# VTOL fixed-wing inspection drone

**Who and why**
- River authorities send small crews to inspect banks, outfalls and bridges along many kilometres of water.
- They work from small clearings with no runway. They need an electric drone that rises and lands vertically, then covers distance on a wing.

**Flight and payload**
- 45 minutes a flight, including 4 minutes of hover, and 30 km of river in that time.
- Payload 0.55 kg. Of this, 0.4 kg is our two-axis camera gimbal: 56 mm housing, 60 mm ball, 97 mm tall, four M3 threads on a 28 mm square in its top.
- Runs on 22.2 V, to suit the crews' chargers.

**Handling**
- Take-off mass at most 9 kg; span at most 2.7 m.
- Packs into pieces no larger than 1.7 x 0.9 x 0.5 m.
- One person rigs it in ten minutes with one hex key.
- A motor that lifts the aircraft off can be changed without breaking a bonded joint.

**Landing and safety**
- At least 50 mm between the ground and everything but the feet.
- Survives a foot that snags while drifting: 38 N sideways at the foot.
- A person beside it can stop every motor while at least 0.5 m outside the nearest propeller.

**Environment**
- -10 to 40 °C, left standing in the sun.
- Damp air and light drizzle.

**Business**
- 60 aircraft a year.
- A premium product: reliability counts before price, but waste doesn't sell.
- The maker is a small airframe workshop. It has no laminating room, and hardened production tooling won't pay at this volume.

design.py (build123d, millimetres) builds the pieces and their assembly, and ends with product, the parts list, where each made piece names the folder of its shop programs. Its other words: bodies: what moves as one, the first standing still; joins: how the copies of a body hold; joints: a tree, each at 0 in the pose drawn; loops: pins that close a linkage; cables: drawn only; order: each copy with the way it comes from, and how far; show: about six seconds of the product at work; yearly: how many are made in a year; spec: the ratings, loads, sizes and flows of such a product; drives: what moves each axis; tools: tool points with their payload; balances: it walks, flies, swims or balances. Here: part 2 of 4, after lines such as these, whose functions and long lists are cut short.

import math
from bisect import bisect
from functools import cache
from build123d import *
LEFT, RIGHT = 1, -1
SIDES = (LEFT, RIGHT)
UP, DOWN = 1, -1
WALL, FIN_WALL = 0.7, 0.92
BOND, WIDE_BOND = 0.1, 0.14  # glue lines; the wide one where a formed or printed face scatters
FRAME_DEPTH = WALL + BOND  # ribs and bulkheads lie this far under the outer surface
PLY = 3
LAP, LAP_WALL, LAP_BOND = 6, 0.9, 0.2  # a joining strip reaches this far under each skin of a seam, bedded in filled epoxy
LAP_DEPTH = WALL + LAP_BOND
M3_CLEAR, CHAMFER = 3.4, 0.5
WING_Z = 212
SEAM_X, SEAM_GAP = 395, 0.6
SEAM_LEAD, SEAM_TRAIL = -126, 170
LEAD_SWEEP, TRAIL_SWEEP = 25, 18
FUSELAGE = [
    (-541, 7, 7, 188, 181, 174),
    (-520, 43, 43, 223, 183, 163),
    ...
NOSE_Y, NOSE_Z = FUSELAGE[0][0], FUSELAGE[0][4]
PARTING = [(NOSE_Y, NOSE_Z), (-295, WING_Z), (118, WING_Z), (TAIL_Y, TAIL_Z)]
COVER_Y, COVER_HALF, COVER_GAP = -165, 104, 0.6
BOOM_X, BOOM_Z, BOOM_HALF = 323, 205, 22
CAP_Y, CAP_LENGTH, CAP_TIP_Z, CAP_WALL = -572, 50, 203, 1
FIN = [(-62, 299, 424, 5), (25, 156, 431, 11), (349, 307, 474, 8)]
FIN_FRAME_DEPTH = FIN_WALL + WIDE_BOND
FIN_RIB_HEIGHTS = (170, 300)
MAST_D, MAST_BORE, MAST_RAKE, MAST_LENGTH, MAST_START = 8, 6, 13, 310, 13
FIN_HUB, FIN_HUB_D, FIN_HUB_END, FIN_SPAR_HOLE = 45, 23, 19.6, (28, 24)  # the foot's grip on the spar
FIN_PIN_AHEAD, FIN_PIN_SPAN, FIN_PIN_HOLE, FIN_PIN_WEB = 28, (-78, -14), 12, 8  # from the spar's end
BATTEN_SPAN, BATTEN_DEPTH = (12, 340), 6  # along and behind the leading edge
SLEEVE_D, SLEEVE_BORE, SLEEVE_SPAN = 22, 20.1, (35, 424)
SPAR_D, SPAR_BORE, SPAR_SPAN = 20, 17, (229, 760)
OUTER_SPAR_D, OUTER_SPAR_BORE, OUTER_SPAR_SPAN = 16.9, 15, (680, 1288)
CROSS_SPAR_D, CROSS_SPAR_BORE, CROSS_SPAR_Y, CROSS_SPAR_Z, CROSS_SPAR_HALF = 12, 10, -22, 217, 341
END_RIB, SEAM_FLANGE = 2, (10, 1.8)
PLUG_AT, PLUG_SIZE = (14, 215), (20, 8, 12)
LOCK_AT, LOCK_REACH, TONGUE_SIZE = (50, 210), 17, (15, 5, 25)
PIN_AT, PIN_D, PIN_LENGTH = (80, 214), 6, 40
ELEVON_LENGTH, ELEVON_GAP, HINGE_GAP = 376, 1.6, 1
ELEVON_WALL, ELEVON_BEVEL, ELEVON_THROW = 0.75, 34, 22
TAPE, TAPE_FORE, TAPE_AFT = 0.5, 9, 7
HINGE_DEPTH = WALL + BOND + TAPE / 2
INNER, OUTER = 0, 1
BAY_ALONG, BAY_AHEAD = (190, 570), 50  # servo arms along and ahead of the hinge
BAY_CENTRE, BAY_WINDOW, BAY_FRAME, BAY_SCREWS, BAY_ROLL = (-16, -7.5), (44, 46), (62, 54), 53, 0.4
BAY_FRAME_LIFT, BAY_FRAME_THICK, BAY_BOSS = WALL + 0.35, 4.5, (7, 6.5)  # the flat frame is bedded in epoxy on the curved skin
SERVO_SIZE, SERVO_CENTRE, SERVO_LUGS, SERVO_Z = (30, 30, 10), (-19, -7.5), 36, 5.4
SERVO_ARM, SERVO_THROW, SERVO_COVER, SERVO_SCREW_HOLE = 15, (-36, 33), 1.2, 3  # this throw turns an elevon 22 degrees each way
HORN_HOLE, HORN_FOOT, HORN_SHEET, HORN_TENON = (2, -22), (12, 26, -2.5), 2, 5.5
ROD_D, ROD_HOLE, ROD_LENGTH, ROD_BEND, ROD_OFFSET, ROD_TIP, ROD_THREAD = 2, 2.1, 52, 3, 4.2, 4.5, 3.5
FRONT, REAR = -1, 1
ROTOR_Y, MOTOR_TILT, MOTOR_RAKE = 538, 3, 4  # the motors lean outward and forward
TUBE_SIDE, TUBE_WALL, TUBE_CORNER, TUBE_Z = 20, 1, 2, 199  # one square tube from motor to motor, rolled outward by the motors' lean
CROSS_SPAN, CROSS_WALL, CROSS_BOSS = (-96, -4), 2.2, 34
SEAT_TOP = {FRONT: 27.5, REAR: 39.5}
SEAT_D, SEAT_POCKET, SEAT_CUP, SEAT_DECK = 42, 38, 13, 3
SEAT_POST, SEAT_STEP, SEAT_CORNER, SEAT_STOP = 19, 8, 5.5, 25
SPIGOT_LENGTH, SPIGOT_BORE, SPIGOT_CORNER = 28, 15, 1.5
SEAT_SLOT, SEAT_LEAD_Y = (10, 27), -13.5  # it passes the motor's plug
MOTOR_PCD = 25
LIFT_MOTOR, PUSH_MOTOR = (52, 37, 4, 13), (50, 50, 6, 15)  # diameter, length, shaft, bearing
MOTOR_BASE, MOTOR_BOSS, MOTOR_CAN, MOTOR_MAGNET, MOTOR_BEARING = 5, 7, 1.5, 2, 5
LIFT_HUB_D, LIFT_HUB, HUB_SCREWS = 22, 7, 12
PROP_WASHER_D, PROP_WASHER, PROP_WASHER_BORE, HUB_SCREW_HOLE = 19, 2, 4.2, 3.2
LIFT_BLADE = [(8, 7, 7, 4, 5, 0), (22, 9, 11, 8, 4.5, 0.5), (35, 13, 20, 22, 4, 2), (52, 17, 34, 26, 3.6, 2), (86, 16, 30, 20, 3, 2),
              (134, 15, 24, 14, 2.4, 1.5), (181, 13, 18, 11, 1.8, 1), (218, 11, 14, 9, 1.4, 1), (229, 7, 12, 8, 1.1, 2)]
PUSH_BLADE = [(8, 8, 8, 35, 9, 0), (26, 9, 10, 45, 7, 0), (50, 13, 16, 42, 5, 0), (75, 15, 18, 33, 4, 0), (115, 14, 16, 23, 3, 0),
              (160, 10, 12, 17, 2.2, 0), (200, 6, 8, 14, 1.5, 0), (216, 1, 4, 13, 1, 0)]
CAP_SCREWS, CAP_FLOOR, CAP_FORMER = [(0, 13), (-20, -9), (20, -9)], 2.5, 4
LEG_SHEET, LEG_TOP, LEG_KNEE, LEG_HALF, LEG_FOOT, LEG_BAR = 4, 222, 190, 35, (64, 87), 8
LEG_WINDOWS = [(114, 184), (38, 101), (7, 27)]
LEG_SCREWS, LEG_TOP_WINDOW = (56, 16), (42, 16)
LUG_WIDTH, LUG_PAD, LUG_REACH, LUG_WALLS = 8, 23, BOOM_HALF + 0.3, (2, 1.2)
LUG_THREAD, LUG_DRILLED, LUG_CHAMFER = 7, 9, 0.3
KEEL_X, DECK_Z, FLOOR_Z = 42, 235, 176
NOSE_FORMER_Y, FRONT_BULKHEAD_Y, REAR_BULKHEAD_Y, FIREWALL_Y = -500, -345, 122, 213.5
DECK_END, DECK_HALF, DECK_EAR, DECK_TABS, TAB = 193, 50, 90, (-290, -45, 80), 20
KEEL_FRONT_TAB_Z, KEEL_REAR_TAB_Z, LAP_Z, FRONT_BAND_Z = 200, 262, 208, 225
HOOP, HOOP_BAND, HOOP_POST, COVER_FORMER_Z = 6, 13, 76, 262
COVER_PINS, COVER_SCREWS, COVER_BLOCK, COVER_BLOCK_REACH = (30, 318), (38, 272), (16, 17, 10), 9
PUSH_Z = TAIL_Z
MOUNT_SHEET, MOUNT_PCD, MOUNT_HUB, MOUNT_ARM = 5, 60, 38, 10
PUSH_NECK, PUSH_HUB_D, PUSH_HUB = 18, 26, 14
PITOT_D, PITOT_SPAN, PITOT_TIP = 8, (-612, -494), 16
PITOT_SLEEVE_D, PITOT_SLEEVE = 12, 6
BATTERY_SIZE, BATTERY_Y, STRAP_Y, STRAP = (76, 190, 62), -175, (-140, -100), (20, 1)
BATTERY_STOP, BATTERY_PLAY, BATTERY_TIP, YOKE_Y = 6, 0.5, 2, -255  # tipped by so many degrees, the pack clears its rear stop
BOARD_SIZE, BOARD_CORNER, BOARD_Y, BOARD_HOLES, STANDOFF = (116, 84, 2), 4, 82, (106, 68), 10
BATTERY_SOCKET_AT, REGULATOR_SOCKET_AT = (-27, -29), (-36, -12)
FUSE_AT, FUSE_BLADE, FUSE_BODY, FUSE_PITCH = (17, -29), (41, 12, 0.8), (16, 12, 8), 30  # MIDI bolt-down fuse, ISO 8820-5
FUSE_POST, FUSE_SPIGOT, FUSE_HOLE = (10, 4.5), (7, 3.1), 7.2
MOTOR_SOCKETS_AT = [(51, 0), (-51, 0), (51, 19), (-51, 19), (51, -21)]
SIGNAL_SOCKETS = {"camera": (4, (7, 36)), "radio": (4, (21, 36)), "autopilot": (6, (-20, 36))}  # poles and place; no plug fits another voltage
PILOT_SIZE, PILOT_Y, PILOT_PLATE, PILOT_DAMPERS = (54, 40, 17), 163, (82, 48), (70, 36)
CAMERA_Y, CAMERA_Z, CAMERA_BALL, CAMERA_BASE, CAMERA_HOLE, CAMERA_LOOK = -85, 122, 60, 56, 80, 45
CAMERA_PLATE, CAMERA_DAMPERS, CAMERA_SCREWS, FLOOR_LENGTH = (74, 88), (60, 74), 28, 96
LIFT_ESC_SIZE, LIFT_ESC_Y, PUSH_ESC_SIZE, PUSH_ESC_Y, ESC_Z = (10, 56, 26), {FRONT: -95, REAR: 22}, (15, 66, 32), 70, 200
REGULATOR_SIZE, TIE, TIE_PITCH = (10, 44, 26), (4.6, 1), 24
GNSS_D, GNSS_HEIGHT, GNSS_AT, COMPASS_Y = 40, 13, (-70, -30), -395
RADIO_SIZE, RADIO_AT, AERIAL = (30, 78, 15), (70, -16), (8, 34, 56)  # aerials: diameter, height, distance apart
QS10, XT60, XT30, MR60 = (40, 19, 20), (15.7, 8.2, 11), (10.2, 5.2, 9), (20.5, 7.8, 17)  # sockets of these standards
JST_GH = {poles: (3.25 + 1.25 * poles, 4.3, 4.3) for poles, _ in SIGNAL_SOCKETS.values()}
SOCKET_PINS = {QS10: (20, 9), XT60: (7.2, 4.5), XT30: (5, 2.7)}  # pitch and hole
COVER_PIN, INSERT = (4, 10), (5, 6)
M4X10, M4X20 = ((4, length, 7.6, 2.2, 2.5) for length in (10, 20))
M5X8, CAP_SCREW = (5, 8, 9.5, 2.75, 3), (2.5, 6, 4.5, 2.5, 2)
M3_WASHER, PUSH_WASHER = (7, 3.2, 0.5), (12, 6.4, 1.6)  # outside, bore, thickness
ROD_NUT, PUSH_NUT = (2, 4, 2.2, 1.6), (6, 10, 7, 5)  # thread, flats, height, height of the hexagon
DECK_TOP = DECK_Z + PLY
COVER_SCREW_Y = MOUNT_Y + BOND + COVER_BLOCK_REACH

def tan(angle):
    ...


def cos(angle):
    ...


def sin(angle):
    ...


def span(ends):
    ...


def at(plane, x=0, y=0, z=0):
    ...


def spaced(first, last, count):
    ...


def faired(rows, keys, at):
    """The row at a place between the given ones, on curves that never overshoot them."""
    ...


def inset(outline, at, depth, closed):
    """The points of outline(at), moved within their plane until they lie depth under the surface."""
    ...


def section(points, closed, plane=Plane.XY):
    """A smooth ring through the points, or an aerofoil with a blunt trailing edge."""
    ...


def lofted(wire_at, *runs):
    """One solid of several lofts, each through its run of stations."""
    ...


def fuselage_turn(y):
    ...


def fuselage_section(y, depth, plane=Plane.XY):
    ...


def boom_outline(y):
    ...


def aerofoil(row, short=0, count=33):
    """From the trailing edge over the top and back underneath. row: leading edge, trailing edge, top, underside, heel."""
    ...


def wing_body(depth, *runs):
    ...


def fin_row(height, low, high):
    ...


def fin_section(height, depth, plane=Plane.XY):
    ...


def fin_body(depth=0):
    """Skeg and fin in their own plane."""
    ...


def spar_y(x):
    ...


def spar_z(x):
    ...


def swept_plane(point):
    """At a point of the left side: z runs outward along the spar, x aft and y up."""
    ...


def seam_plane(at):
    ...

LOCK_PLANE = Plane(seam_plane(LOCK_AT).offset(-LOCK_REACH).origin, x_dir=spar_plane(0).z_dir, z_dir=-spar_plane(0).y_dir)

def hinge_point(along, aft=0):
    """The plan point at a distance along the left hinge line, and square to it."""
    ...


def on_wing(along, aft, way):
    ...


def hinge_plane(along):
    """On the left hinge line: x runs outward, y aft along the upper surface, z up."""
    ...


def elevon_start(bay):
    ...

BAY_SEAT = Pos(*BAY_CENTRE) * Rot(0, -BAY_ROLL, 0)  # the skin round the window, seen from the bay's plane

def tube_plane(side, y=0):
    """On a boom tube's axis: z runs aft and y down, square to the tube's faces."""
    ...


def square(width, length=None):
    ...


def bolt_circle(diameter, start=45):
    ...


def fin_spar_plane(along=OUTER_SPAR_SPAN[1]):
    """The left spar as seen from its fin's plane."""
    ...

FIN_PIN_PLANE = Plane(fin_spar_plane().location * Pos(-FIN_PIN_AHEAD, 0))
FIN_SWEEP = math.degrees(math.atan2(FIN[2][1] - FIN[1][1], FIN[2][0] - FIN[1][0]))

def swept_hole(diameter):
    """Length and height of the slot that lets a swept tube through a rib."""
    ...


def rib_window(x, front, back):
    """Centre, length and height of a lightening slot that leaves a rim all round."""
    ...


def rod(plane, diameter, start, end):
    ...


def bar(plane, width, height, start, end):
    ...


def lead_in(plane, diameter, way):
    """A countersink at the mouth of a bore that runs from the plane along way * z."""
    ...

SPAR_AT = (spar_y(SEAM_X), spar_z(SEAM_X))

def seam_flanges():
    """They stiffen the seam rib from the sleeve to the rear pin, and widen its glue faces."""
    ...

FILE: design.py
def end_rib(way):
    """The plate and bosses that both sides of the left seam have; way is +1 on the panel and -1 on the centre section."""
    face = SEAM_X + way * SEAM_GAP / 2
    tube = SPAR_D if way > 0 else SLEEVE_D
    with BuildPart() as rib:
        add(wing_body(FRAME_DEPTH, sorted((face, face + way * END_RIB))))
        with Locations((SEAM_X, SEAM_TRAIL - 22, WING_Z)):
            Box(20, 60, 20, align=(Align.CENTER, Align.MIN, Align.CENTER), mode=Mode.SUBTRACT)
        if way < 0:
            add(seam_flanges())
        add(rod(seam_plane(SPAR_AT), tube + 4, *sorted((-way * 8, way * 16))))
        add(rod(seam_plane(PIN_AT), PIN_D + 5, *sorted((-way * 8, way * 24))))
        add(bar(seam_plane(PLUG_AT), PLUG_SIZE[0] + 3.4, PLUG_SIZE[1] + 3.4, *sorted((-way * 8, way * PLUG_SIZE[2]))))
        split(bisect_by=Plane.YZ.offset(face), keep=Keep.TOP if way > 0 else Keep.BOTTOM)
        add(rod(seam_plane(SPAR_AT), tube + 2 * BOND, -30, 30), mode=Mode.SUBTRACT)
        add(bar(seam_plane(PLUG_AT), PLUG_SIZE[0] + 2 * BOND, PLUG_SIZE[1] + 2 * BOND, -30, 30), mode=Mode.SUBTRACT)
        centre, length, height = rib_window(SEAM_X, SEAM_LEAD + 20, SPAR_AT[0] - 22)
        with BuildSketch(Plane.YZ.offset(face)):
            with Locations(centre):
                SlotOverall(length, height)
        extrude(amount=2 * END_RIB, both=True, mode=Mode.SUBTRACT)
    return rib.part


@cache
def make_left_seam_rib():
    """Ends the centre section: socket for the rear pin, and the lock's boss with its insert."""
    width, thick, length = TONGUE_SIZE
    boss, slot = (Plane(at(seam_plane(LOCK_AT), y=lift)) for lift in (thick / 2 + 4.5, -0.2))
    with BuildPart() as rib:
        add(end_rib(-1))
        add(bar(boss, width + 4, 9, -length, 6))
        split(bisect_by=Plane.YZ.offset(SEAM_X - SEAM_GAP / 2), keep=Keep.BOTTOM)
        add(bar(slot, width + 0.6, thick + 0.4, -length - 2, 10), mode=Mode.SUBTRACT)
        add(rod(LOCK_PLANE, INSERT[0], -thick - 10, 0), mode=Mode.SUBTRACT)
        add(rod(seam_plane(PIN_AT), PIN_D + 0.3, -30, 10), mode=Mode.SUBTRACT)
        add(lead_in(seam_plane(PIN_AT), PIN_D + 0.3, -1), mode=Mode.SUBTRACT)
    return rib.part


@cache
def make_left_panel_end_rib():
    """Ends the panel: it carries the rear pin, the servo plug and the lock's tongue."""
    width, thick, length = TONGUE_SIZE
    with BuildPart() as rib:
        add(end_rib(1))
        with BuildSketch(LOCK_PLANE):
            with Locations((LOCK_REACH + 6, 0)):
                RectangleRounded(length + 6, width, 3, align=(Align.MAX, Align.CENTER))
        extrude(amount=thick / 2, both=True)
        add(rod(LOCK_PLANE, 4.5, -thick, thick), mode=Mode.SUBTRACT)
        add(rod(seam_plane(PIN_AT), PIN_D + BOND, -10, PIN_LENGTH / 2), mode=Mode.SUBTRACT)
    return rib.part


def make_right_seam_rib():
    return mirror(make_left_seam_rib(), Plane.YZ)


def make_right_panel_end_rib():
    return mirror(make_left_panel_end_rib(), Plane.YZ)


def tube_section(grow=0):
    with BuildSketch() as outline:
        RectangleRounded(TUBE_SIDE + 2 * grow, TUBE_SIDE + 2 * grow, TUBE_CORNER + grow)
    return outline.sketch


@cache
def make_left_boom_cross():
    """A saddle that is bonded over the boom tube, sets its roll, and hangs it from the sleeve and the cross spar. The tube alone carries the boom's bending."""
    tube, sleeve = tube_plane(LEFT), swept_plane((BOOM_X, spar_y(BOOM_X), spar_z(BOOM_X)))
    tie, inside = Plane((BOOM_X, CROSS_SPAR_Y, CROSS_SPAR_Z), z_dir=(1, 0, 0)), TUBE_SIDE + 2 * BOND
    bosses, half = ((sleeve, SLEEVE_D), (tie, CROSS_SPAR_D)), CROSS_BOSS / 2
    with BuildPart() as cross:
        with BuildSketch(tube.offset(CROSS_SPAN[0])):
            with Locations((0, -inside / 2 - CROSS_WALL)):
                Rectangle(inside + 2 * CROSS_WALL, inside, align=(Align.CENTER, Align.MIN))
        extrude(amount=span(CROSS_SPAN))
        for plane, diameter in bosses:
            add(rod(plane, diameter + 2 * CROSS_WALL, -half, half))
        with BuildSketch(Plane.XZ.offset(-CROSS_SPAN[1] - 10).shift_origin((BOOM_X, CROSS_SPAN[1] + 10, TUBE_Z))):
            with Locations(Rot(0, 0, -MOTOR_TILT)):
                add(tube_section(BOND))
                Polygon((-inside / 2, 0), (-inside / 2, -7), (-inside / 2 - 1.5, -8.5), (inside / 2 + 1.5, -8.5), (inside / 2, -7), (inside / 2, 0), align=None)
        extrude(amount=span(CROSS_SPAN) + 20, mode=Mode.SUBTRACT)
        with Locations(at(tube_plane(LEFT, spar_y(BOOM_X)), y=-inside / 2)):
            Box(inside - 2 * TUBE_CORNER, 6, 19, mode=Mode.SUBTRACT)  # open where sleeve and tube come close
        for plane, diameter in bosses:
            add(rod(plane, diameter + 2 * BOND, -30, 30), mode=Mode.SUBTRACT)
            for way in (-1, 1):
                add(lead_in(plane.offset(half * way), diameter + 2 * BOND, -way), mode=Mode.SUBTRACT)
    return cross.part


def make_right_boom_cross():
    return mirror(make_left_boom_cross(), Plane.YZ)


# ---------------------------------------------------------------- fins, inside

MAST_PLANE = Plane((fin_spar_plane().origin.X, fin_spar_plane().origin.Y, 0), x_dir=(0, 0, 1), z_dir=(sin(MAST_RAKE), cos(MAST_RAKE), 0))


def mast_x(height):
    return MAST_PLANE.origin.X + (height - MAST_PLANE.origin.Y) * tan(MAST_RAKE)


def fin_rib(height):
    with BuildPart() as rib:
        with BuildSketch():
            add(Face(fin_section(height - PLY / 2, FIN_FRAME_DEPTH)))
            add(Face(fin_section(height + PLY / 2, FIN_FRAME_DEPTH)), mode=Mode.INTERSECT)
            with Locations((mast_x(height) + 65, 0)):
                Rectangle(120, 30, align=(Align.MIN, Align.CENTER), mode=Mode.SUBTRACT)
            with Locations((fin_row(height + PLY / 2, *FIN[1:])[0] + (BATTEN_DEPTH + BOND) / cos(FIN_SWEEP), 0)):
                Rectangle(20, 30, align=(Align.MAX, Align.CENTER), mode=Mode.SUBTRACT)
            with Locations((mast_x(height), 0)):
                SlotOverall(MAST_D + 1.2, MAST_D + 2 * BOND, mode=Mode.SUBTRACT)
            with Locations((mast_x(height) - 27, 0)):
                SlotOverall(32, 6, mode=Mode.SUBTRACT)
        extrude(amount=PLY / 2, both=True, dir=(0, 0, 1))
    return rib.part


def make_lower_fin_rib():
    return fin_rib(FIN_RIB_HEIGHTS[0])


def make_upper_fin_rib():
    return fin_rib(FIN_RIB_HEIGHTS[1])


@cache
def make_left_fin_foot():
    """A short root rib for the fin, with sockets for the mast and the pin, and a long hub that reaches into the wing over its spar."""
    spar, root, pin_end = fin_spar_plane(), FIN[1][0] + 5, FIN_PIN_SPAN[1]
    with BuildPart() as foot:
        add(rod(spar, FIN_HUB_D, 0, 14))
        add(rod(MAST_PLANE, MAST_D + 5, 5, MAST_START + 50))
        add(bar(MAST_PLANE, 30, MAST_D + 4, 5, 32))
        with Locations((mast_x(root), root, 0)):
            Box(56, 3, 30)
        add(rod(FIN_PIN_PLANE, MAST_D + 5, -40, pin_end + 1.5))
        add(bar(Plane(at(spar, -FIN_PIN_AHEAD / 2 - 2)), FIN_PIN_AHEAD / 2, FIN_PIN_WEB, -40, -2))
        add(fin_body(FIN_FRAME_DEPTH), mode=Mode.INTERSECT)
        add(rod(spar, FIN_HUB_D, -FIN_HUB / 3, 0))
        add(Solid.make_cone(FIN_HUB_END / 2, FIN_HUB_D / 2, 2 * FIN_HUB / 3, spar.offset(-FIN_HUB)))
        add(rod(spar, OUTER_SPAR_D + 2 * BOND, -FIN_HUB, 0), mode=Mode.SUBTRACT)
        add(Solid.make_cone(OUTER_SPAR_D / 2 + 0.45, OUTER_SPAR_D / 2, 1.5, spar.offset(-FIN_HUB)), mode=Mode.SUBTRACT)
        add(rod(spar, OUTER_SPAR_BORE - 1, -1, 30), mode=Mode.SUBTRACT)
        add(rod(FIN_PIN_PLANE, MAST_D + 2 * BOND, -40, pin_end), mode=Mode.SUBTRACT)
        add(rod(FIN_PIN_PLANE, MAST_BORE, pin_end, 0), mode=Mode.SUBTRACT)
        add(rod(MAST_PLANE, MAST_D + 2 * BOND, MAST_START, MAST_START + 50), mode=Mode.SUBTRACT)
        add(lead_in(MAST_PLANE.offset(MAST_START + 50), MAST_D + 2 * BOND, -1), mode=Mode.SUBTRACT)
    return foot.part


def make_right_fin_foot():
    return mirror(make_left_fin_foot(), Plane.XY)


# ---------------------------------------------------------------- elevons and their linkage

def elevon_chord(along):
    x, y = hinge_point(along)
    return (SEAM_TRAIL + (x - SEAM_X) * tan(TRAIL_SWEEP) - y) * cos(TRAIL_SWEEP)


def elevon_section(along, start):
    """The wing's section behind the hinge, bevelled underneath for the downward throw."""
    plane, chord = hinge_plane(along), elevon_chord(along)
    tail_top, tail_bottom, under = (plane.to_local_coords(on_wing(along, aft, way)) for aft, way in ((chord, UP), (chord, DOWN), (5, DOWN)))
    nose, chin = HINGE_GAP / 2, -HINGE_DEPTH
    heel = nose + (chin - under.Z) * tan(ELEVON_BEVEL)
    with BuildSketch(Plane.YZ.offset(along - start)) as outline:
        Polygon((nose, HINGE_DEPTH), (nose, chin), (heel, under.Z), (heel + 2, under.Z),
                (tail_bottom.Y, tail_bottom.Z), (tail_top.Y, tail_top.Z), (TAPE_AFT + 1, HINGE_DEPTH), align=None)
    return outline.sketch.face()


@cache
def elevon(bay):
    """Built on the hinge line from its inboard end."""
    start, horn = elevon_start(bay), BAY_ALONG[bay] - elevon_start(bay)
    ends = [elevon_section(start + at, start) for at in (0, ELEVON_LENGTH)]
    with BuildPart() as room:
        loft([offset(elevon_section(start + at, start), -ELEVON_WALL, kind=Kind.INTERSECTION, mode=Mode.PRIVATE) for at in (1, ELEVON_LENGTH - 1)], ruled=True)
        with Locations((0, 0, -HINGE_DEPTH)):
            Box(ELEVON_LENGTH, TAPE_AFT + 1, 5, align=Align.MIN, mode=Mode.SUBTRACT)
        with BuildSketch(Plane.XZ):
            with Locations((horn + HORN_SHEET / 2 + 1.5, 2), (ELEVON_LENGTH + HORN_SHEET + 2, 2)):
                Polygon((0, 0), (-HORN_SHEET - 17, 0), (-HORN_SHEET - 3, -14), (0, -14), align=None)
        extrude(amount=-80, mode=Mode.SUBTRACT)
    with BuildPart() as flap:
        loft(ends, ruled=True)
        add(room.part, mode=Mode.SUBTRACT)
        with Locations((ELEVON_LENGTH / 2, 0, 0)):
            Box(ELEVON_LENGTH + 2, 2 * TAPE_AFT + 0.4, TAPE + 2 * BOND, mode=Mode.SUBTRACT)
        with Locations([(horn, y, HORN_FOOT[2]) for y in (HORN_FOOT[0] + HORN_TENON / 2, HORN_FOOT[1] - HORN_TENON / 2)]):
            Box(HORN_SHEET + 2 * BOND, HORN_TENON + 2 * BOND, 20, align=(Align.CENTER, Align.CENTER, Align.MAX), mode=Mode.SUBTRACT)
    return flap.part


def make_left_inner_elevon():
    return elevon(INNER)


def make_left_outer_elevon():
    return elevon(OUTER)


def make_right_inner_elevon():
    return mirror(elevon(INNER), Plane.YZ)


def make_right_outer_elevon():
    return mirror(elevon(OUTER), Plane.YZ)


def make_hinge_strip():
    """Aramid cloth: hinge and gap seal together"""
    with BuildPart() as strip:
        with Locations((0, (TAPE_AFT - TAPE_FORE) / 2)):
            Box(ELEVON_LENGTH - 2, TAPE_FORE + TAPE_AFT, TAPE)
    return strip.part


def make_horn():
    """Its outline lies as the hinge's y and z do"""
    front, back, top = HORN_FOOT
    y, z = HORN_HOLE
    with BuildPart() as horn:
        with BuildSketch() as outline:
            Polygon((front, top), (front, z + 7), (y - 4, z + 3), (y - 4, z - 3.5), (y + 5, z - 3.5), (back, z + 10), (back, top), align=None)
            fillet([v for v in outline.vertices() if v.Y < top - 1], 2)
            with Locations(((front + back) / 2, top)):
                SlotOverall(20, back - front - 2 * HORN_TENON, rotation=90, mode=Mode.SUBTRACT)
            with Locations(HORN_HOLE):
                Circle(ROD_HOLE / 2, mode=Mode.SUBTRACT)
        extrude(amount=HORN_SHEET / 2, both=True)
    return horn.part


def make_pushrod():
    """From the arm's hole along y to the horn's; both legs point along x and end in M2 threads"""
    with BuildPart() as wire:
        with BuildLine() as path:
            FilletPolyline((ROD_TIP, 0), (-ROD_OFFSET, 0), (-ROD_OFFSET, ROD_LENGTH), (ROD_TIP, ROD_LENGTH), radius=ROD_BEND)
        with BuildSketch(Plane.YZ.offset(ROD_TIP)):
            Circle(ROD_D / 2)
        sweep(path=path.line)
    return wire.part


SERVO_LUG_AT = [(SERVO_CENTRE[0], SERVO_CENTRE[1] + way * SERVO_LUGS / 2) for way in (-1, 1)]


def make_servo_frame():
    """Bonded inside the lower skin round the window"""
    with BuildPart() as frame:
        with BuildSketch():
            RectangleRounded(*BAY_FRAME, 5)
            RectangleRounded(*BAY_WINDOW, 3, mode=Mode.SUBTRACT)
        extrude(amount=BAY_FRAME_THICK)
        with GridLocations(BAY_SCREWS, 0, 2, 1):
            Cylinder(BAY_BOSS[0] / 2, BAY_BOSS[1], align=(Align.CENTER, Align.CENTER, Align.MIN))
            Hole(0.85)
    return frame.part


@cache
def make_left_servo_cover():
    """Carries the servo and closes its window"""
    with BuildPart() as cover:
        with BuildSketch(Plane(BAY_SEAT)):
            RectangleRounded(*BAY_FRAME, 5)
            with GridLocations(BAY_SCREWS, 0, 2, 1):
                Circle(1.25, mode=Mode.SUBTRACT)
        extrude(amount=-SERVO_COVER)
        with BuildSketch(Plane.XY.offset(-SERVO_COVER / 2)):
            with Locations(SERVO_LUG_AT):
                Circle(2.8)
        extrude(amount=SERVO_Z - 1 + SERVO_COVER / 2)
        with BuildSketch():
            SlotOverall(24, 3.4, rotation=90)
            with Locations(SERVO_LUG_AT):
                Circle(0.85)
        extrude(amount=10, both=True, mode=Mode.SUBTRACT)
    return cover.part


def make_right_servo_cover():
    return mirror(make_left_servo_cover(), Plane.YZ)


# ---------------------------------------------------------------- boom fittings and legs

SPIGOT_END = SEAT_STOP + SPIGOT_LENGTH


def seat_outline():
    with BuildSketch() as outline:
        Circle(SEAT_D / 2)
        Rectangle(TUBE_SIDE, SPIGOT_END + 2, align=(Align.CENTER, Align.MIN))
        fillet([corner for corner in outline.vertices() if 1 < corner.Y < SEAT_D / 2], SEAT_CORNER)
    return outline.sketch


def spigot_plane(end):
    """The boom tube's axis, as the seat sees it."""
    return Plane((0, 0, 0), x_dir=(1, 0, 0), z_dir=(0, cos(MOTOR_RAKE), end * sin(MOTOR_RAKE)))


def spigot_section():
    with BuildSketch() as outline:
        RectangleRounded(*[TUBE_SIDE - 2 * TUBE_WALL - BOND] * 2, SPIGOT_CORNER)
    return outline.sketch


def seat_post(end):
    """The heights of the post's underside and top."""
    return round(min(end * y * tan(MOTOR_RAKE) for y in (SEAT_STOP, SPIGOT_END)) - TUBE_SIDE / 2 + 0.5, 1), SEAT_TOP[end] - SEAT_STEP


def seat_slot():
    with BuildSketch() as slot:
        with Locations((0, SEAT_LEAD_Y + (SEAT_SLOT[1] - SEAT_SLOT[0]) / 2)):
            SlotOverall(*SEAT_SLOT[::-1], rotation=90)
    return slot.sketch


def motor_seat(end):
    """A cup under the motor, on a post whose square spigot is bonded into the boom tube up to its shoulder"""
    top, (low, high), tube = SEAT_TOP[end], seat_post(end), spigot_plane(end)
    with BuildPart() as seat:
        extrude(seat_outline().moved(Pos(0, 0, low)), amount=high - low)
        with BuildSketch(Plane.XY.offset(high)):
            Circle(SEAT_D / 2)
        extrude(amount=SEAT_STEP)
        with BuildSketch(Plane.XY.offset(top - SEAT_CUP)):
            Circle(SEAT_D)
            with Locations((0, SEAT_POST)):
                Rectangle(TUBE_SIDE, SEAT_D, align=(Align.CENTER, Align.MIN), mode=Mode.SUBTRACT)
        extrude(amount=low - top, mode=Mode.SUBTRACT)
        with BuildSketch(Plane.XY.offset(top - SEAT_DECK)):
            Circle(SEAT_POCKET / 2)
        extrude(amount=SEAT_DECK - SEAT_CUP, mode=Mode.SUBTRACT)
        with BuildSketch(Plane.XY.offset(top)):
            add(seat_slot())
            with Locations(bolt_circle(MOTOR_PCD)):
                Circle(M3_CLEAR / 2)
        extrude(amount=-SEAT_DECK, mode=Mode.SUBTRACT)
        chamfer(max(seat.faces().sort_by(Axis.Z)[-1].inner_wires(), key=lambda wire: wire.length).edges(), CHAMFER)
        split(bisect_by=tube.offset(SEAT_STOP), keep=Keep.BOTTOM)
        extrude(tube.offset(SEAT_STOP) * spigot_section(), amount=SPIGOT_LENGTH)
        chamfer(seat.faces().sort_by(Axis.Y)[-1].edges(), CHAMFER)
        add(rod(tube, SPIGOT_BORE, SEAT_POST - 4, SPIGOT_END), mode=Mode.SUBTRACT)
    return seat.part


def make_front_motor_seat():
    return motor_seat(FRONT)


def make_rear_motor_seat():
    return motor_seat(REAR)


LUG_PAD_Y = BOOM_Z - TUBE_Z


def lug_bore():
    return tube_section(BOND / 2).rotate(Axis.Z, MOTOR_TILT)


def lug_outline():
    """It is thin under the tube, where the shell is close."""
    (wall, thin), half, low, high = LUG_WALLS, TUBE_SIDE / 2, LUG_PAD_Y - LUG_PAD / 2, LUG_PAD_Y + LUG_PAD / 2
    corner = lambda x, y: tuple(Vector(x, y).rotate(Axis.Z, MOTOR_TILT))[:2]
    with BuildSketch() as outline:
        Polygon((LUG_REACH, low), (LUG_REACH, high), (half + 3, high), corner(half - 4, half + wall), corner(-half - wall, half + wall),
                corner(-half - wall, -half - thin), corner(half + 1, -half - thin), (LUG_REACH - 6, low), align=None)
        fillet([v for v in outline.vertices() if v.X < LUG_REACH - 1], 4)
    return outline.sketch


def make_leg_lug():
    """A ring on the square boom tube; its pad faces +x and has two M3 holes. A pair is screwed to its leg before it is bonded, which sets their pitch"""
    with BuildPart() as lug:
        with BuildSketch():
            add(lug_outline())
            add(lug_bore(), mode=Mode.SUBTRACT)
        extrude(amount=LUG_WIDTH / 2, both=True)
        chamfer([edge for face in lug.faces().filter_by(Plane.XY) for edge in face.inner_wires()[0].edges()], LUG_CHAMFER)
        with Locations(Plane.YZ.offset(LUG_REACH).shift_origin((LUG_REACH, LUG_PAD_Y, 0))):
            with GridLocations(LEG_SCREWS[1], 0, 2, 1):
                Hole(1.5, LUG_THREAD)
                Hole(1.25, LUG_DRILLED)
    return lug.part


def leg_edges(height):
    """The leg's two slanting edges at a height."""
    share = height / LEG_KNEE
    return LEG_FOOT[0] + (-LEG_HALF - LEG_FOOT[0]) * share, LEG_FOOT[1] + (LEG_HALF - LEG_FOOT[1]) * share


def make_leg():
    """x runs away from the wing, y up from the floor."""
    with BuildPart() as leg:
        with BuildSketch() as outline:
            Polygon((LEG_FOOT[0], 0), (LEG_FOOT[1], 0), (LEG_HALF, LEG_KNEE), (LEG_HALF, LEG_TOP), (-LEG_HALF, LEG_TOP), (-LEG_HALF, LEG_KNEE), align=None)
            fillet(outline.vertices(), 4)
        extrude(amount=LEG_SHEET / 2, both=True)
        with BuildSketch() as windows:
            for low, high in LEG_WINDOWS:
                (a, b), (c, d) = leg_edges(low), leg_edges(high)
                rim = min(LEG_BAR, (b - a) / 4)
                Polygon((a + rim, low), (b - rim, low), (d - rim, high), (c + rim, high), align=None)
            with Locations((0, BOOM_Z + 1)):
                Rectangle(*LEG_TOP_WINDOW)
            fillet(windows.vertices(), 4)
            with Locations((0, BOOM_Z)):
                with GridLocations(*LEG_SCREWS, 2, 2):
                    Circle(M3_CLEAR / 2)
        extrude(amount=LEG_SHEET, both=True, mode=Mode.SUBTRACT)
    return leg.part


def boom_section(y, depth):
    """About the boom's middle."""
    return [p - Vector(BOOM_X, BOOM_Z) for p in inset(boom_outline, y, depth, True)]


def cap_outline(ahead):
    """The boom's mouth, drawn in to an elliptical nose."""
    size, tip = math.sqrt(1 - (ahead / CAP_LENGTH) ** 2), Vector(0, CAP_TIP_Z - BOOM_Z)
    return [tip + (p - tip) * size for p in boom_section(CAP_Y, 0)]


def cap_body(depth=0):
    stations = [-depth, *(CAP_LENGTH * sin(turn) for turn in spaced(8, 70 if depth else 83, 9))]
    return lofted(lambda ahead: section(inset(cap_outline, ahead, depth, True), True, Plane.XY.offset(ahead)), stations)


def make_boom_cap():
    """z points forward. Three screws lie in sunk tunnels."""
    with BuildPart() as room:
        add(cap_body(CAP_WALL))
        with Locations(CAP_SCREWS):
            Cylinder(3.7, 2 * CAP_LENGTH, mode=Mode.SUBTRACT)
    with BuildPart() as cap:
        add(cap_body())
        add(room.part, mode=Mode.SUBTRACT)
        with Locations(CAP_SCREWS):
            Cylinder(1.45, 4 * CAP_FLOOR, mode=Mode.SUBTRACT)
        with BuildSketch(Plane.XY.offset(CAP_FLOOR)):
            with Locations(CAP_SCREWS):
                Circle(2.6)
        extrude(amount=CAP_LENGTH, mode=Mode.SUBTRACT)
    return cap.part


def make_cap_former():
    """Bonded in the boom's mouth, tapped M2.5 for the cap"""
    with BuildPart() as former:
        with BuildSketch():
            add(Face(section(boom_section(CAP_Y, WALL + WIDE_BOND), True)))
            with Locations((0, -4)):
                SlotOverall(28, 22, mode=Mode.SUBTRACT)
            with Locations(CAP_SCREWS):
                Circle(CAP_SCREW[0] / 2, mode=Mode.SUBTRACT)
        extrude(amount=CAP_FORMER, dir=(0, 0, -1))
    return former.part


def make_prop_washer():
    with BuildPart() as washer:
        Cylinder(PROP_WASHER_D / 2, PROP_WASHER, align=(Align.CENTER, Align.CENTER, Align.MIN))
        chamfer(washer.edges().sort_by(Axis.Z)[-1], CHAMFER)
        Hole(PROP_WASHER_BORE / 2)
        with GridLocations(0, HUB_SCREWS, 1, 2):
            Hole(HUB_SCREW_HOLE / 2)
    return washer.part


def make_pitot_sleeve():
    with BuildPart() as sleeve:
        Cylinder(PITOT_SLEEVE_D / 2, PITOT_SLEEVE, align=(Align.CENTER, Align.CENTER, Align.MIN))
        chamfer(sleeve.edges().sort_by(Axis.Z)[-1], 2 * CHAMFER)
        Hole((PITOT_D + BOND) / 2)
    return sleeve.part


# ---------------------------------------------------------------- fuselage frame

KEEL_SLOT = PLY + 2 * BOND
TAB_SLOT = TAB + 2 * BOND


def bulkhead_blank(y, thick=PLY, depth=FRAME_DEPTH):
    """The smaller of the fuselage's sections at both faces; it lies as the aircraft's x and z do."""
    with BuildSketch() as blank:
        add(Face(fuselage_section(y - thick / 2, depth)))
        add(Face(fuselage_section(y + thick / 2, depth)), mode=Mode.INTERSECT)
    return blank.sketch


def plate(sketch, thick=PLY):
    with BuildPart() as sheet:
        extrude(sketch, amount=thick / 2, both=True, dir=(0, 0, 1))
    return sheet.part


def make_nose_former():
    with BuildSketch() as outline:
        add(bulkhead_blank(NOSE_FORMER_Y))
        with Locations((0, NOSE_Z)):
            Circle(PITOT_D / 2 + BOND, mode=Mode.SUBTRACT)
        with Locations((0, NOSE_Z + 29)):
            SlotOverall(66, 30, mode=Mode.SUBTRACT)
        with Locations([(side * 30, NOSE_Z + 1) for side in SIDES]):
            SlotOverall(30, 12, mode=Mode.SUBTRACT)
    return plate(outline.sketch)


def make_front_bulkhead():
    with BuildSketch() as outline:
        add(bulkhead_blank(FRONT_BULKHEAD_Y))
        with BuildSketch(mode=Mode.SUBTRACT):
            add(Face(fuselage_section(FRONT_BULKHEAD_Y, HOOP_BAND)))
            with Locations((0, FRONT_BAND_Z)):
                Rectangle(300, 26, mode=Mode.SUBTRACT)
            with Locations([(side * KEEL_X, DECK_Z) for side in SIDES]):
                Rectangle(14, 120, align=(Align.CENTER, Align.MAX), mode=Mode.SUBTRACT)
        with Locations([(side * KEEL_X, KEEL_FRONT_TAB_Z) for side in SIDES]):
            Rectangle(KEEL_SLOT, TAB_SLOT, mode=Mode.SUBTRACT)
        with Locations((0, FRONT_BAND_Z)):
            Rectangle(2 * TAB + 2 * BOND, KEEL_SLOT, mode=Mode.SUBTRACT)
        with BuildSketch(mode=Mode.SUBTRACT):  # notches for the nose strips
            with Locations((0, NOSE_Z + (WING_Z - NOSE_Z) * (FRONT_BULKHEAD_Y - NOSE_Y) / (PARTING[1][0] - NOSE_Y))):
                Rectangle(300, 2 * LAP + 1)
            add(bulkhead_blank(FRONT_BULKHEAD_Y, depth=LAP_DEPTH + LAP_WALL + WIDE_BOND), mode=Mode.SUBTRACT)
    return plate(outline.sketch)


def make_compass_shelf():
    """Stands out ahead of the front bulkhead, far from the power wiring."""
    with BuildSketch() as outline:
        with Locations((0, COMPASS_Y)):
            Circle(GNSS_D / 2 + 3)
            Rectangle(GNSS_D + 6, FRONT_BULKHEAD_Y - PLY / 2 - COMPASS_Y, align=(Align.CENTER, Align.MIN))
        with Locations((0, FRONT_BULKHEAD_Y)):
            Rectangle(2 * TAB, PLY)
        with Locations((0, COMPASS_Y + 34)):
            SlotOverall(30, 16, mode=Mode.SUBTRACT)
    return plate(outline.sketch)


def make_rear_bulkhead():
    with BuildSketch() as outline:
        add(bulkhead_blank(REAR_BULKHEAD_Y))
        with Locations((0, DECK_Z)):
            Rectangle(300, 200, align=(Align.CENTER, Align.MIN), mode=Mode.SUBTRACT)
        with Locations([(side * KEEL_X, LAP_Z) for side in SIDES]):
            Rectangle(KEEL_SLOT, 60, align=(Align.CENTER, Align.MIN), mode=Mode.SUBTRACT)
        with Locations((0, 205)):
            SlotOverall(64, 36, mode=Mode.SUBTRACT)
        with Locations([(side * 64, 216) for side in SIDES]):
            Circle(12, mode=Mode.SUBTRACT)
    return plate(outline.sketch)


FIREWALL_VENT = 32


def make_firewall():
    with BuildSketch() as outline:
        add(bulkhead_blank(FIREWALL_Y))
        with Locations((0, PUSH_Z)):
            Circle(MOUNT_HUB / 2 - 2, mode=Mode.SUBTRACT)
            with Locations(bolt_circle(MOUNT_PCD)):
                Circle(M3_CLEAR / 2, mode=Mode.SUBTRACT)
            with GridLocations(0, 2 * FIREWALL_VENT, 1, 2):
                SlotOverall(24, 14, mode=Mode.SUBTRACT)
        with Locations([(side * KEEL_X, KEEL_REAR_TAB_Z) for side in SIDES]):
            Rectangle(KEEL_SLOT, TAB_SLOT, mode=Mode.SUBTRACT)
    return plate(outline.sketch)


def make_motor_mount():
    """The pusher motor's cross, tapped M3 at its arms."""
    with BuildPart() as mount:
        with BuildSketch():
            Circle(MOUNT_HUB / 2)
            for turn in (45, -45):
                SlotOverall(MOUNT_PCD + MOUNT_ARM, MOUNT_ARM, rotation=turn)
            Circle(6, mode=Mode.SUBTRACT)
            with Locations(bolt_circle(MOTOR_PCD)):
                Circle(M3_CLEAR / 2, mode=Mode.SUBTRACT)
            with Locations(bolt_circle(MOUNT_PCD)):
                Circle(1.5, mode=Mode.SUBTRACT)
        extrude(amount=MOUNT_SHEET)
    return mount.part

def belly_height(x, y, depth):
    """The height of the belly's inside, at a depth under its surface."""
    def outside(x, y):
        _, half, _, _, mid, belly = faired(FUSELAGE, [fuselage_turn(row[0]) for row in FUSELAGE], fuselage_turn(y))
        return mid - (mid - belly) * math.sqrt(1 - (x / half) ** 2)

    return outside(x, y) + depth * math.hypot(1, outside(x + 0.5, y) - outside(x - 0.5, y), outside(x, y + 0.5) - outside(x, y - 0.5))


KEEL_WINDOWS = [((-280, 192), (104, 62)), ((-182, 178), (72, 44)), ((-150, 219), (30, 18)), ((-95, 225), (60, 11)), ((-98, 163), (70, 16)),
                ((-40, 183), (34, 46)), ((22, 225), (56, 11)), ((12, 172), (50, 14)), ((104, 204), (18, 28)), ((150, 217), (34, 16))]


def tie_stations(y):
    return [y + way * TIE_PITCH / 2 for way in (-1, 1)]


def make_keel():
    """Its outline lies as the aircraft's y and z do."""
    front, back = FRONT_BULKHEAD_Y + PLY / 2, FIREWALL_Y - PLY / 2
    belly = [(y, belly_height(KEEL_X + PLY / 2, y, FRAME_DEPTH)) for y in spaced(front, back, 48)]
    with BuildSketch() as outline:
        with BuildLine():
            Spline(*belly)
            Polyline(belly[-1], (back, KEEL_REAR_TAB_Z + 16), (back - 8, KEEL_REAR_TAB_Z + 16), (DECK_END + 2, DECK_Z), (front, DECK_Z), belly[0])
        make_face()
        with Locations((FRONT_BULKHEAD_Y, KEEL_FRONT_TAB_Z), (FIREWALL_Y, KEEL_REAR_TAB_Z)):
            Rectangle(PLY, TAB)
        with Locations([(y, DECK_Z + PLY / 2) for y in DECK_TABS]):
            Rectangle(TAB, PLY)
        with Locations((REAR_BULKHEAD_Y, LAP_Z)):
            Rectangle(KEEL_SLOT, 80, align=(Align.CENTER, Align.MAX), mode=Mode.SUBTRACT)
        with Locations((CAMERA_Y, FLOOR_Z + PLY / 2)):
            Rectangle(2 * TAB + 2 * BOND, KEEL_SLOT, mode=Mode.SUBTRACT)
        for y, z, (length, height) in ((spar_y(KEEL_X), spar_z(KEEL_X), swept_hole(SLEEVE_D)), (CROSS_SPAR_Y, CROSS_SPAR_Z, (CROSS_SPAR_D + 2 * BOND,) * 2)):
            with Locations((y, z - height / 2)):
                RectangleRounded(length, 80, height / 2 - 0.05, align=(Align.CENTER, Align.MIN), mode=Mode.SUBTRACT)
        for centre, size in KEEL_WINDOWS:
            with Locations(centre):
                RectangleRounded(*size, 5, mode=Mode.SUBTRACT)
        for y, reach in (*((y, LIFT_ESC_SIZE[2] / 2 + PLY) for y in LIFT_ESC_Y.values()), (PUSH_ESC_Y, PUSH_ESC_SIZE[2] / 2 + 2)):
            with Locations([(station, ESC_Z + way * (LIFT_ESC_SIZE[2] / 2 + reach) / 2) for station in tie_stations(y) for way in (UP, DOWN)]):
                Rectangle(TIE[0] + 0.6, reach - LIFT_ESC_SIZE[2] / 2, mode=Mode.SUBTRACT)
    return plate(outline.sketch)


def make_floor():
    """Carries the camera's dampers between the keels."""
    with BuildSketch() as outline:
        Rectangle(2 * KEEL_X - PLY, FLOOR_LENGTH)
        Rectangle(2 * KEEL_X + PLY, 2 * TAB)
        Circle(CAMERA_BASE / 2 + 4, mode=Mode.SUBTRACT)
        with GridLocations(*CAMERA_DAMPERS, 2, 2):
            Circle(M3_CLEAR / 2, mode=Mode.SUBTRACT)
    return plate(outline.sketch)


DECK_WINDOWS = [(-335, -262), (-250, -172), (-158, -52), (-42, 34), (48, 116), (126, 156), (170, 210)]
DECK_WINDOW, STOP_TENON, YOKE_TENON = 56, 7, 5
STOP_TENON_X = [side * (BATTERY_SIZE[0] - STOP_TENON) / 2 for side in SIDES]
BATTERY_STOP_Y = [BATTERY_Y + way * (BATTERY_SIZE[1] / 2 + BATTERY_PLAY + PLY / 2) for way in (FRONT, REAR)]


def make_deck():
    """The battery's tray, slotted for its straps, stops and yoke, with shelves for the avionics. No lead passes it ahead of the board, where the pack slides."""
    front = FRONT_BULKHEAD_Y + PLY / 2
    with BuildSketch() as outline:
        with Locations((0, (front + DECK_END) / 2)):
            Rectangle(2 * DECK_HALF, DECK_END - front)
        with Locations((0, COVER_Y)):
            RectangleRounded(2 * DECK_EAR, 20, 4)
        with Locations((0, RADIO_AT[1])):
            RectangleRounded(2 * DECK_EAR + 4, RADIO_SIZE[1] + 2, 8)
        with Locations((0, BOARD_Y)):
            RectangleRounded(BOARD_SIZE[0] + 4, BOARD_SIZE[1] + 4, 6)
            with GridLocations(*BOARD_HOLES, 2, 2):
                Circle(M3_CLEAR / 2, mode=Mode.SUBTRACT)
        with Locations((0, PILOT_Y)):
            with GridLocations(*PILOT_DAMPERS, 2, 2):
                Circle(M3_CLEAR / 2, mode=Mode.SUBTRACT)
        with Locations([(side * KEEL_X, y) for side in SIDES for y in DECK_TABS]):
            Rectangle(KEEL_SLOT, TAB_SLOT, mode=Mode.SUBTRACT)
        with Locations([(side * (BATTERY_SIZE[0] / 2 + 0.7), y) for side in SIDES for y in STRAP_Y]):
            Rectangle(3, STRAP[0] + 0.4, mode=Mode.SUBTRACT)
        with Locations([(x, y) for x in STOP_TENON_X for y in BATTERY_STOP_Y]):
            Rectangle(STOP_TENON + 2 * BOND, KEEL_SLOT, mode=Mode.SUBTRACT)
        with Locations([(side * DECK_HALF, YOKE_Y) for side in SIDES]):
            Rectangle(2 * YOKE_TENON + 2 * BOND, KEEL_SLOT, mode=Mode.SUBTRACT)
        for first, last in DECK_WINDOWS:
            with Locations((0, (first + last) / 2)):
                RectangleRounded(DECK_WINDOW, last - first, 8, mode=Mode.SUBTRACT)
    return plate(outline.sketch)


def make_battery_stop():
    """The pack drops between two of these, which fix the aircraft's balance."""
    with BuildSketch() as outline:
        Rectangle(BATTERY_SIZE[0], BATTERY_STOP, align=(Align.CENTER, Align.MIN))
        fillet(outline.vertices().group_by(Axis.Y)[-1], 2)
        with Locations([(x, 0) for x in STOP_TENON_X]):
            Rectangle(STOP_TENON, PLY, align=(Align.CENTER, Align.MAX))
    return plate(outline.sketch)


def make_battery_yoke():
    """Holds the pack's nose down and sideways, where no hand reaches a strap."""
    width, _, height = BATTERY_SIZE
    with BuildSketch() as outline:
        add(bulkhead_blank(YOKE_Y))
        with Locations((0, DECK_Z)):
            Rectangle(2 * DECK_HALF, 200, align=(Align.CENTER, Align.MIN), mode=Mode.INTERSECT)
            Rectangle(2 * (DECK_HALF - YOKE_TENON), PLY, align=(Align.CENTER, Align.MIN), mode=Mode.SUBTRACT)
        with Locations((0, DECK_TOP + height + 2 * BATTERY_PLAY)):
            RectangleRounded(width + 2 * BATTERY_PLAY, 2 * height, BATTERY_CORNER, align=(Align.CENTER, Align.MAX), mode=Mode.SUBTRACT)
    return plate(outline.sketch)


def arch(y, thick, foot):
    """A band under the fuselage's back, from a height upward."""
    with BuildSketch() as band:
        add(bulkhead_blank(y, thick))
        with Locations((0, foot)):
            Rectangle(2 * (DECK_EAR - 2), 200, align=(Align.CENTER, Align.MIN), mode=Mode.INTERSECT)
        with BuildSketch(mode=Mode.SUBTRACT):
            add(Face(fuselage_section(y, HOOP_BAND + 2)))
            Rectangle(2 * HOOP_POST, 800, mode=Mode.INTERSECT)
    return band.sketch


COVER_PIN_AT = [(side * COVER_PINS[0], COVER_PINS[1]) for side in SIDES]
COVER_FRONT_Y = COVER_Y + HOOP / 2 + 0.4 + PLY / 2
COVER_REAR_Y = COVER_SCREW_Y + COVER_BLOCK_REACH + BOND + PLY / 2


def make_cover_hoop():
    """Stands on the deck under the cover's seam and takes its pins."""
    with BuildSketch() as outline:
        add(arch(COVER_Y, HOOP, DECK_TOP))
        with Locations(COVER_PIN_AT):
            Circle(2.2, mode=Mode.SUBTRACT)
    return plate(outline.sketch, HOOP)


def make_cover_front_former():
    with BuildSketch() as outline:
        add(arch(COVER_FRONT_Y, PLY, COVER_FORMER_Z))
        with Locations(COVER_PIN_AT):
            Circle(2.05, mode=Mode.SUBTRACT)
    return plate(outline.sketch)


def make_cover_rear_former():
    clear = PUSH_MOTOR[0] / 2 + 4
    with BuildSketch() as outline:
        add(bulkhead_blank(COVER_REAR_Y))
        with Locations((0, COVER_SCREWS[1] + 1)):
            Rectangle(300, 200, align=(Align.CENTER, Align.MIN), mode=Mode.INTERSECT)
        with Locations((0, PUSH_Z - clear)):
            SlotCenterToCenter(2 * clear, 2 * clear, rotation=90, mode=Mode.SUBTRACT)
    return plate(outline.sketch)


def make_cover_block():
    """z = 0 meets its partner, and the glue face looks to -y. Each pair is bonded while screwed together, with the cover shut; the upper one has the insert."""
    with BuildPart() as block:
        with Locations((0, -COVER_BLOCK_REACH)):
            Box(*COVER_BLOCK, align=(Align.CENTER, Align.MIN, Align.MAX))
        fillet(block.edges().filter_by(Axis.Z).group_by(Axis.Y)[-1], 5)
        with Locations(Plane.XY.offset(-COVER_BLOCK[2]).reverse()):
            CounterBoreHole(2.25, INSERT[0] / 2, INSERT[1])
    return block.part


def make_camera_plate():
    with BuildSketch() as outline:
        RectangleRounded(*CAMERA_PLATE, 7)
        Circle(9, mode=Mode.SUBTRACT)
        with Locations(square(*CAMERA_DAMPERS) + square(CAMERA_SCREWS)):
            Circle(M3_CLEAR / 2, mode=Mode.SUBTRACT)
        with GridLocations(0, 60, 1, 2):
            SlotOverall(38, 14, mode=Mode.SUBTRACT)
    return plate(outline.sketch)


def make_autopilot_plate():
    with BuildSketch() as outline:
        RectangleRounded(*PILOT_PLATE, 6)
        SlotOverall(36, 20, mode=Mode.SUBTRACT)
        with GridLocations(*PILOT_DAMPERS, 2, 2):
            Circle(M3_CLEAR / 2, mode=Mode.SUBTRACT)
    return plate(outline.sketch)


SOCKETS = [(QS10, BATTERY_SOCKET_AT), (XT30, REGULATOR_SOCKET_AT), *((XT60, place) for place in MOTOR_SOCKETS_AT), *((JST_GH[poles], place) for poles, place in SIGNAL_SOCKETS.values())]
FUSE_POSTS_AT = [(FUSE_AT[0] + way * FUSE_PITCH / 2, FUSE_AT[1]) for way in (-1, 1)]


def board_places(size):
    """Where the sockets of one size stand on the board; those along its sides lie lengthwise."""
    return [Pos(x, y) * Rot(0, 0, 90 * (abs(x) > KEEL_X)) for kind, (x, y) in SOCKETS if kind == size]


def make_power_board():
    with BuildPart() as board:
        with BuildSketch():
            RectangleRounded(*BOARD_SIZE[:2], BOARD_CORNER)
            with GridLocations(*BOARD_HOLES, 2, 2):
                Circle(1.6, mode=Mode.SUBTRACT)
            with Locations(FUSE_POSTS_AT):
                Circle(FUSE_HOLE / 2, mode=Mode.SUBTRACT)
            for size, (pitch, hole) in SOCKET_PINS.items():
                with Locations(board_places(size)):
                    with GridLocations(pitch, 0, 2, 1):
                        Circle(hole / 2, mode=Mode.SUBTRACT)
        extrude(amount=BOARD_SIZE[2])
    return board.part


# ---------------------------------------------------------------- bought parts

STANDING = (Align.CENTER, Align.CENTER, Align.MIN)
HANGING = (Align.CENTER, Align.CENTER, Align.MAX)


def ring(diameter, bore, length):
    with BuildPart() as tube:
        Cylinder(diameter / 2, length, align=STANDING)
        Hole(bore / 2)
    return tube.part


def make_sleeve():
    return ring(SLEEVE_D, SLEEVE_BORE, span(SLEEVE_SPAN))


def make_spar():
    return ring(SPAR_D, SPAR_BORE, span(SPAR_SPAN))


def make_outer_spar():
    return ring(OUTER_SPAR_D, OUTER_SPAR_BORE, span(OUTER_SPAR_SPAN))


def make_cross_spar():
    return ring(CROSS_SPAR_D, CROSS_SPAR_BORE, 2 * CROSS_SPAR_HALF)


TUBE_LENGTH = 2 * (ROTOR_Y - SEAT_STOP)


def make_boom_tube():
    with BuildPart() as tube:
        with BuildSketch():
            add(tube_section())
            add(tube_section(-TUBE_WALL), mode=Mode.SUBTRACT)
        extrude(amount=TUBE_LENGTH / 2, both=True)
    return tube.part


def make_fin_pin():
    """It sets the fin's rake, and the button's lead runs in it."""
    return ring(MAST_D, MAST_BORE, span(FIN_PIN_SPAN))


def make_fin_mast():
    return ring(MAST_D, MAST_BORE, MAST_LENGTH)


def motor_base(motor):
    """Four spokes with M3 holes, and the tube that holds both bearings."""
    diameter, length, _, bearing = motor
    with BuildPart() as base:
        Cylinder(diameter / 2, MOTOR_BASE, align=STANDING)
        with BuildSketch():
            Circle(diameter / 2 - 2.5)
            Circle(bearing / 2 + 3, mode=Mode.SUBTRACT)
            for turn in (45, -45):
                Rectangle(diameter, 7, rotation=turn, mode=Mode.SUBTRACT)
        extrude(amount=MOTOR_BASE, mode=Mode.SUBTRACT)
        Cylinder(bearing / 2 + 1.5, length - MOTOR_BOSS - 0.5, align=STANDING)
        Hole(bearing / 2)
        with Locations(bolt_circle(MOTOR_PCD)):
            Hole(1.5)
    return base.part


def motor_stack(motor):
    """Where the laminations and the magnets begin and end."""
    return MOTOR_BASE + 5, motor[1] - MOTOR_BOSS - 4


def motor_stator(motor):
    """Twelve wound teeth."""
    low, high = motor_stack(motor)
    tip, yoke = motor[0] / 2 - MOTOR_CAN - MOTOR_MAGNET - 0.4, motor[3] / 2 + 4.5
    with BuildPart() as stator:
        with BuildSketch(Plane.XY.offset(low)):
            Circle(tip)
            with PolarLocations(tip, 12, 15):
                Rectangle(4, 2, mode=Mode.SUBTRACT)
            Circle(tip - 1.5, mode=Mode.SUBTRACT)
            Circle(yoke)
            Circle(motor[3] / 2 + 1.5, mode=Mode.SUBTRACT)
        extrude(amount=high - low)
        with BuildSketch(Plane.YZ.offset(yoke - 0.5), mode=Mode.PRIVATE) as turns:
            with Locations((0, (low + high) / 2)):
                SlotOverall(high - low + 5, 5.4, rotation=90)
        coil = extrude(turns.sketch, amount=tip - yoke - 0.9, mode=Mode.PRIVATE)
        with PolarLocations(0, 12):
            add(coil)
    return stator.part


def motor_bearing(motor):
    _, _, shaft, outside = motor
    with BuildPart() as bearing:
        add(ring(outside, shaft + 0.06, MOTOR_BEARING))
        with BuildSketch(Plane.XY.offset(0.3)) as shield:
            Circle(outside / 2 - 1.2)
            Circle(shaft / 2 + 1.4, mode=Mode.SUBTRACT)
        extrude(amount=-1, mode=Mode.SUBTRACT)
        extrude(shield.sketch.moved(Pos(0, 0, MOTOR_BEARING - 0.6)), amount=1, mode=Mode.SUBTRACT)
    return bearing.part


def bearing_heights(motor):
    return 2, motor[1] - MOTOR_BOSS - 0.5 - MOTOR_BEARING


def motor_bell(motor):
    """A vented can with fourteen magnets."""
    diameter, length, shaft, _ = motor
    low, high = motor_stack(motor)
    inside = diameter / 2 - MOTOR_CAN
    with BuildPart() as bell:
        with BuildSketch(Plane.XZ):
            Polygon((shaft / 2, length), (shaft / 2, length - MOTOR_BOSS), (LIFT_HUB_D / 2 - 1, length - MOTOR_BOSS), (LIFT_HUB_D / 2 + 1, length - 3),
                    (inside, length - 4.5), (inside, MOTOR_BASE + 0.5), (diameter / 2, MOTOR_BASE + 0.5), (diameter / 2, length - 3),
                    (diameter / 2 - 1.5, length - 1.5), (LIFT_HUB_D / 2 + 2, length), align=None)
        revolve(axis=Axis.Z)
        with BuildSketch(Plane.XY.offset(length)):
            with PolarLocations(diameter / 2 - 8, 6):
                SlotOverall(12, 6, rotation=90)
        extrude(amount=-5, mode=Mode.SUBTRACT)
        with BuildSketch(Plane.XY.offset(low)):
            with PolarLocations(inside - MOTOR_MAGNET, 14):
                Rectangle(MOTOR_MAGNET, 8, align=(Align.MIN, Align.CENTER))
        extrude(amount=high - low)
    return bell.part


def motor_shaft(motor, top):
    """With its clip under the lower bearing."""
    with BuildPart() as shaft:
        with Locations((0, 0, 0.4)):
            Cylinder(motor[2] / 2, top - 0.4, align=STANDING)
        chamfer(shaft.edges().sort_by(Axis.Z)[-1], 0.4)
        with Locations((0, 0, bearing_heights(motor)[0] - 0.1)):
            Cylinder(motor[2] / 2 + 1.3, 0.6, align=HANGING)
    return shaft.part


def make_lift_motor_base():
    return motor_base(LIFT_MOTOR)


def make_lift_motor_stator():
    return motor_stator(LIFT_MOTOR)


def make_lift_motor_bearing():
    return motor_bearing(LIFT_MOTOR)


def make_lift_motor_bell():
    with BuildPart() as bell:
        add(motor_bell(LIFT_MOTOR))
        with GridLocations(0, HUB_SCREWS, 1, 2):
            Hole(1.5)
    return bell.part


def make_lift_motor_shaft():
    return motor_shaft(LIFT_MOTOR, LIFT_MOTOR[1] + LIFT_HUB + PROP_WASHER)


def make_pusher_motor_base():
    return motor_base(PUSH_MOTOR)


def make_pusher_motor_stator():
    return motor_stator(PUSH_MOTOR)


def make_pusher_motor_bearing():
    return motor_bearing(PUSH_MOTOR)


def make_pusher_motor_bell():
    with BuildPart() as bell:
        add(motor_bell(PUSH_MOTOR))
        with Locations((0, 0, PUSH_MOTOR[1])):
            Cylinder(PUSH_HUB_D / 2 - 5, PUSH_NECK, align=STANDING)
        with Locations((0, 0, PUSH_MOTOR[1] + PUSH_NECK)):
            Cylinder(PUSH_HUB_D / 2 - 1, 4, align=HANGING)
        Hole(PUSH_MOTOR[2] / 2)
    return bell.part


PUSH_NUT_AT = PUSH_MOTOR[1] + PUSH_NECK + PUSH_HUB + PUSH_WASHER[2]
PUSH_SHAFT_END = PUSH_NUT_AT + PUSH_NUT[2] + 2


def make_pusher_motor_shaft():
    return motor_shaft(PUSH_MOTOR, PUSH_SHAFT_END)


def blade_section(row, hub):
    radius, ahead, behind, pitch, thick, rise = row
    plane = Plane((0, radius, hub / 2 + rise), x_dir=(cos(pitch), 0, -sin(pitch)), z_dir=(0, -1, 0))
    return section(aerofoil((-ahead, behind, 0.65 * thick, 0.35 * thick, 0.25), count=17), False, plane)


def propeller(rows, hub_d, hub, bore, *runs):
    """Turns anticlockwise about z and pulls toward +z; its blades lie along y."""
    blade = lofted(lambda row: blade_section(row, hub), *runs or [rows])
    with BuildPart() as screw:
        Cylinder(hub_d / 2, hub, align=STANDING)
        with PolarLocations(0, 2):
            add(blade)
        Hole(bore / 2 + 0.05)
    return screw.part


@cache
def make_ccw_propeller():
    with BuildPart() as screw:
        add(propeller(LIFT_BLADE, LIFT_HUB_D, LIFT_HUB, LIFT_MOTOR[2], LIFT_BLADE[:4], LIFT_BLADE[3:]))
        with GridLocations(0, HUB_SCREWS, 1, 2):
            Hole(HUB_SCREW_HOLE / 2)
    return screw.part


def make_cw_propeller():
    return mirror(make_ccw_propeller(), Plane.YZ)


def make_pusher_propeller():
    return mirror(propeller(PUSH_BLADE, PUSH_HUB_D, PUSH_HUB, PUSH_MOTOR[2]), Plane.YZ)


def lock_nut(size):
    thread, flats, height, hexagon = size
    with BuildPart() as nut:
        with BuildSketch():
            RegularPolygon(flats / 2, 6, major_radius=False)
        extrude(amount=hexagon)
        Cylinder(0.47 * flats, height, align=STANDING)
        Hole(thread / 2)
    return nut.part


def make_servo():
    """About its output axis, which is x; the arm sits at x = 0."""
    with BuildPart() as case:
        with BuildSketch():
            with Locations(SERVO_CENTRE):
                RectangleRounded(*SERVO_SIZE[:2], 2)
        extrude(amount=SERVO_SIZE[2] / 2, both=True)
        with BuildSketch():
            with Locations(SERVO_CENTRE):
                SlotCenterToCenter(SERVO_LUGS, 6, rotation=90)
            with Locations(SERVO_LUG_AT):
                Circle(1.2, mode=Mode.SUBTRACT)
        extrude(amount=1, both=True)
        add(rod(Plane.YZ, 5.1, -10, 0), mode=Mode.SUBTRACT)
    return case.part


def make_servo_arm():
    """Output shaft and arm; the arm points along y."""
    with BuildPart() as arm:
        add(rod(Plane.YZ, 5, -9.9, 0))
        add(rod(Plane.YZ, 7, -3.7, 1))
        with BuildSketch(Plane.YZ):
            with Locations((SERVO_ARM / 2, 0)):
                SlotCenterToCenter(SERVO_ARM, 5)
            with Locations((SERVO_ARM, 0)):
                Circle(ROD_HOLE / 2, mode=Mode.SUBTRACT)
        extrude(amount=HORN_SHEET / 2, both=True)
    return arm.part


def seam_contacts():
    return GridLocations(4, 3, 4, 2)


def make_seam_socket():
    with BuildPart() as socket:
        Box(*PLUG_SIZE, align=HANGING)
        with seam_contacts():
            Hole(0.55, 6)
    return socket.part


def make_seam_plug():
    with BuildPart() as plug:
        Box(*PLUG_SIZE, align=STANDING)
        with seam_contacts():
            Cylinder(0.5, 5, align=HANGING)
    return plug.part


def pin(diameter, length):
    with BuildPart() as dowel:
        Cylinder(diameter / 2, length, align=STANDING)
        chamfer(dowel.edges().filter_by(GeomType.CIRCLE), diameter / 10)
    return dowel.part


def make_rear_pin():
    return pin(PIN_D, PIN_LENGTH)


def make_cover_pin():
    return pin(*COVER_PIN)


def make_insert():
    with BuildPart() as insert:
        Cylinder(INSERT[0] / 2, INSERT[1], align=HANGING)
        Hole(M4X10[0] / 2)
    return insert.part


def screw(size, domed=True):
    thread, length, head_d, head, key = size
    with BuildPart() as body:
        with BuildSketch(Plane.XZ):
            with BuildLine():
                Polyline((key * 0.6, head), (0, head), (0, -length), (thread / 2 - 0.3, -length), (thread / 2, 0.3 - length), (thread / 2, 0), (head_d / 2, 0), (head_d / 2, 0.25))
                if domed:
                    RadiusArc((head_d / 2, 0.25), (key * 0.6, head), -head_d / 2)
                else:
                    Polyline((head_d / 2, 0.25), (head_d / 2, head), (key * 0.6, head))
            make_face()
        revolve(axis=Axis.Z)
        with BuildSketch(Plane.XY.offset(head)):
            RegularPolygon(key / 2, 6, major_radius=False)
        extrude(amount=-0.65 * head, mode=Mode.SUBTRACT)
    return body.part
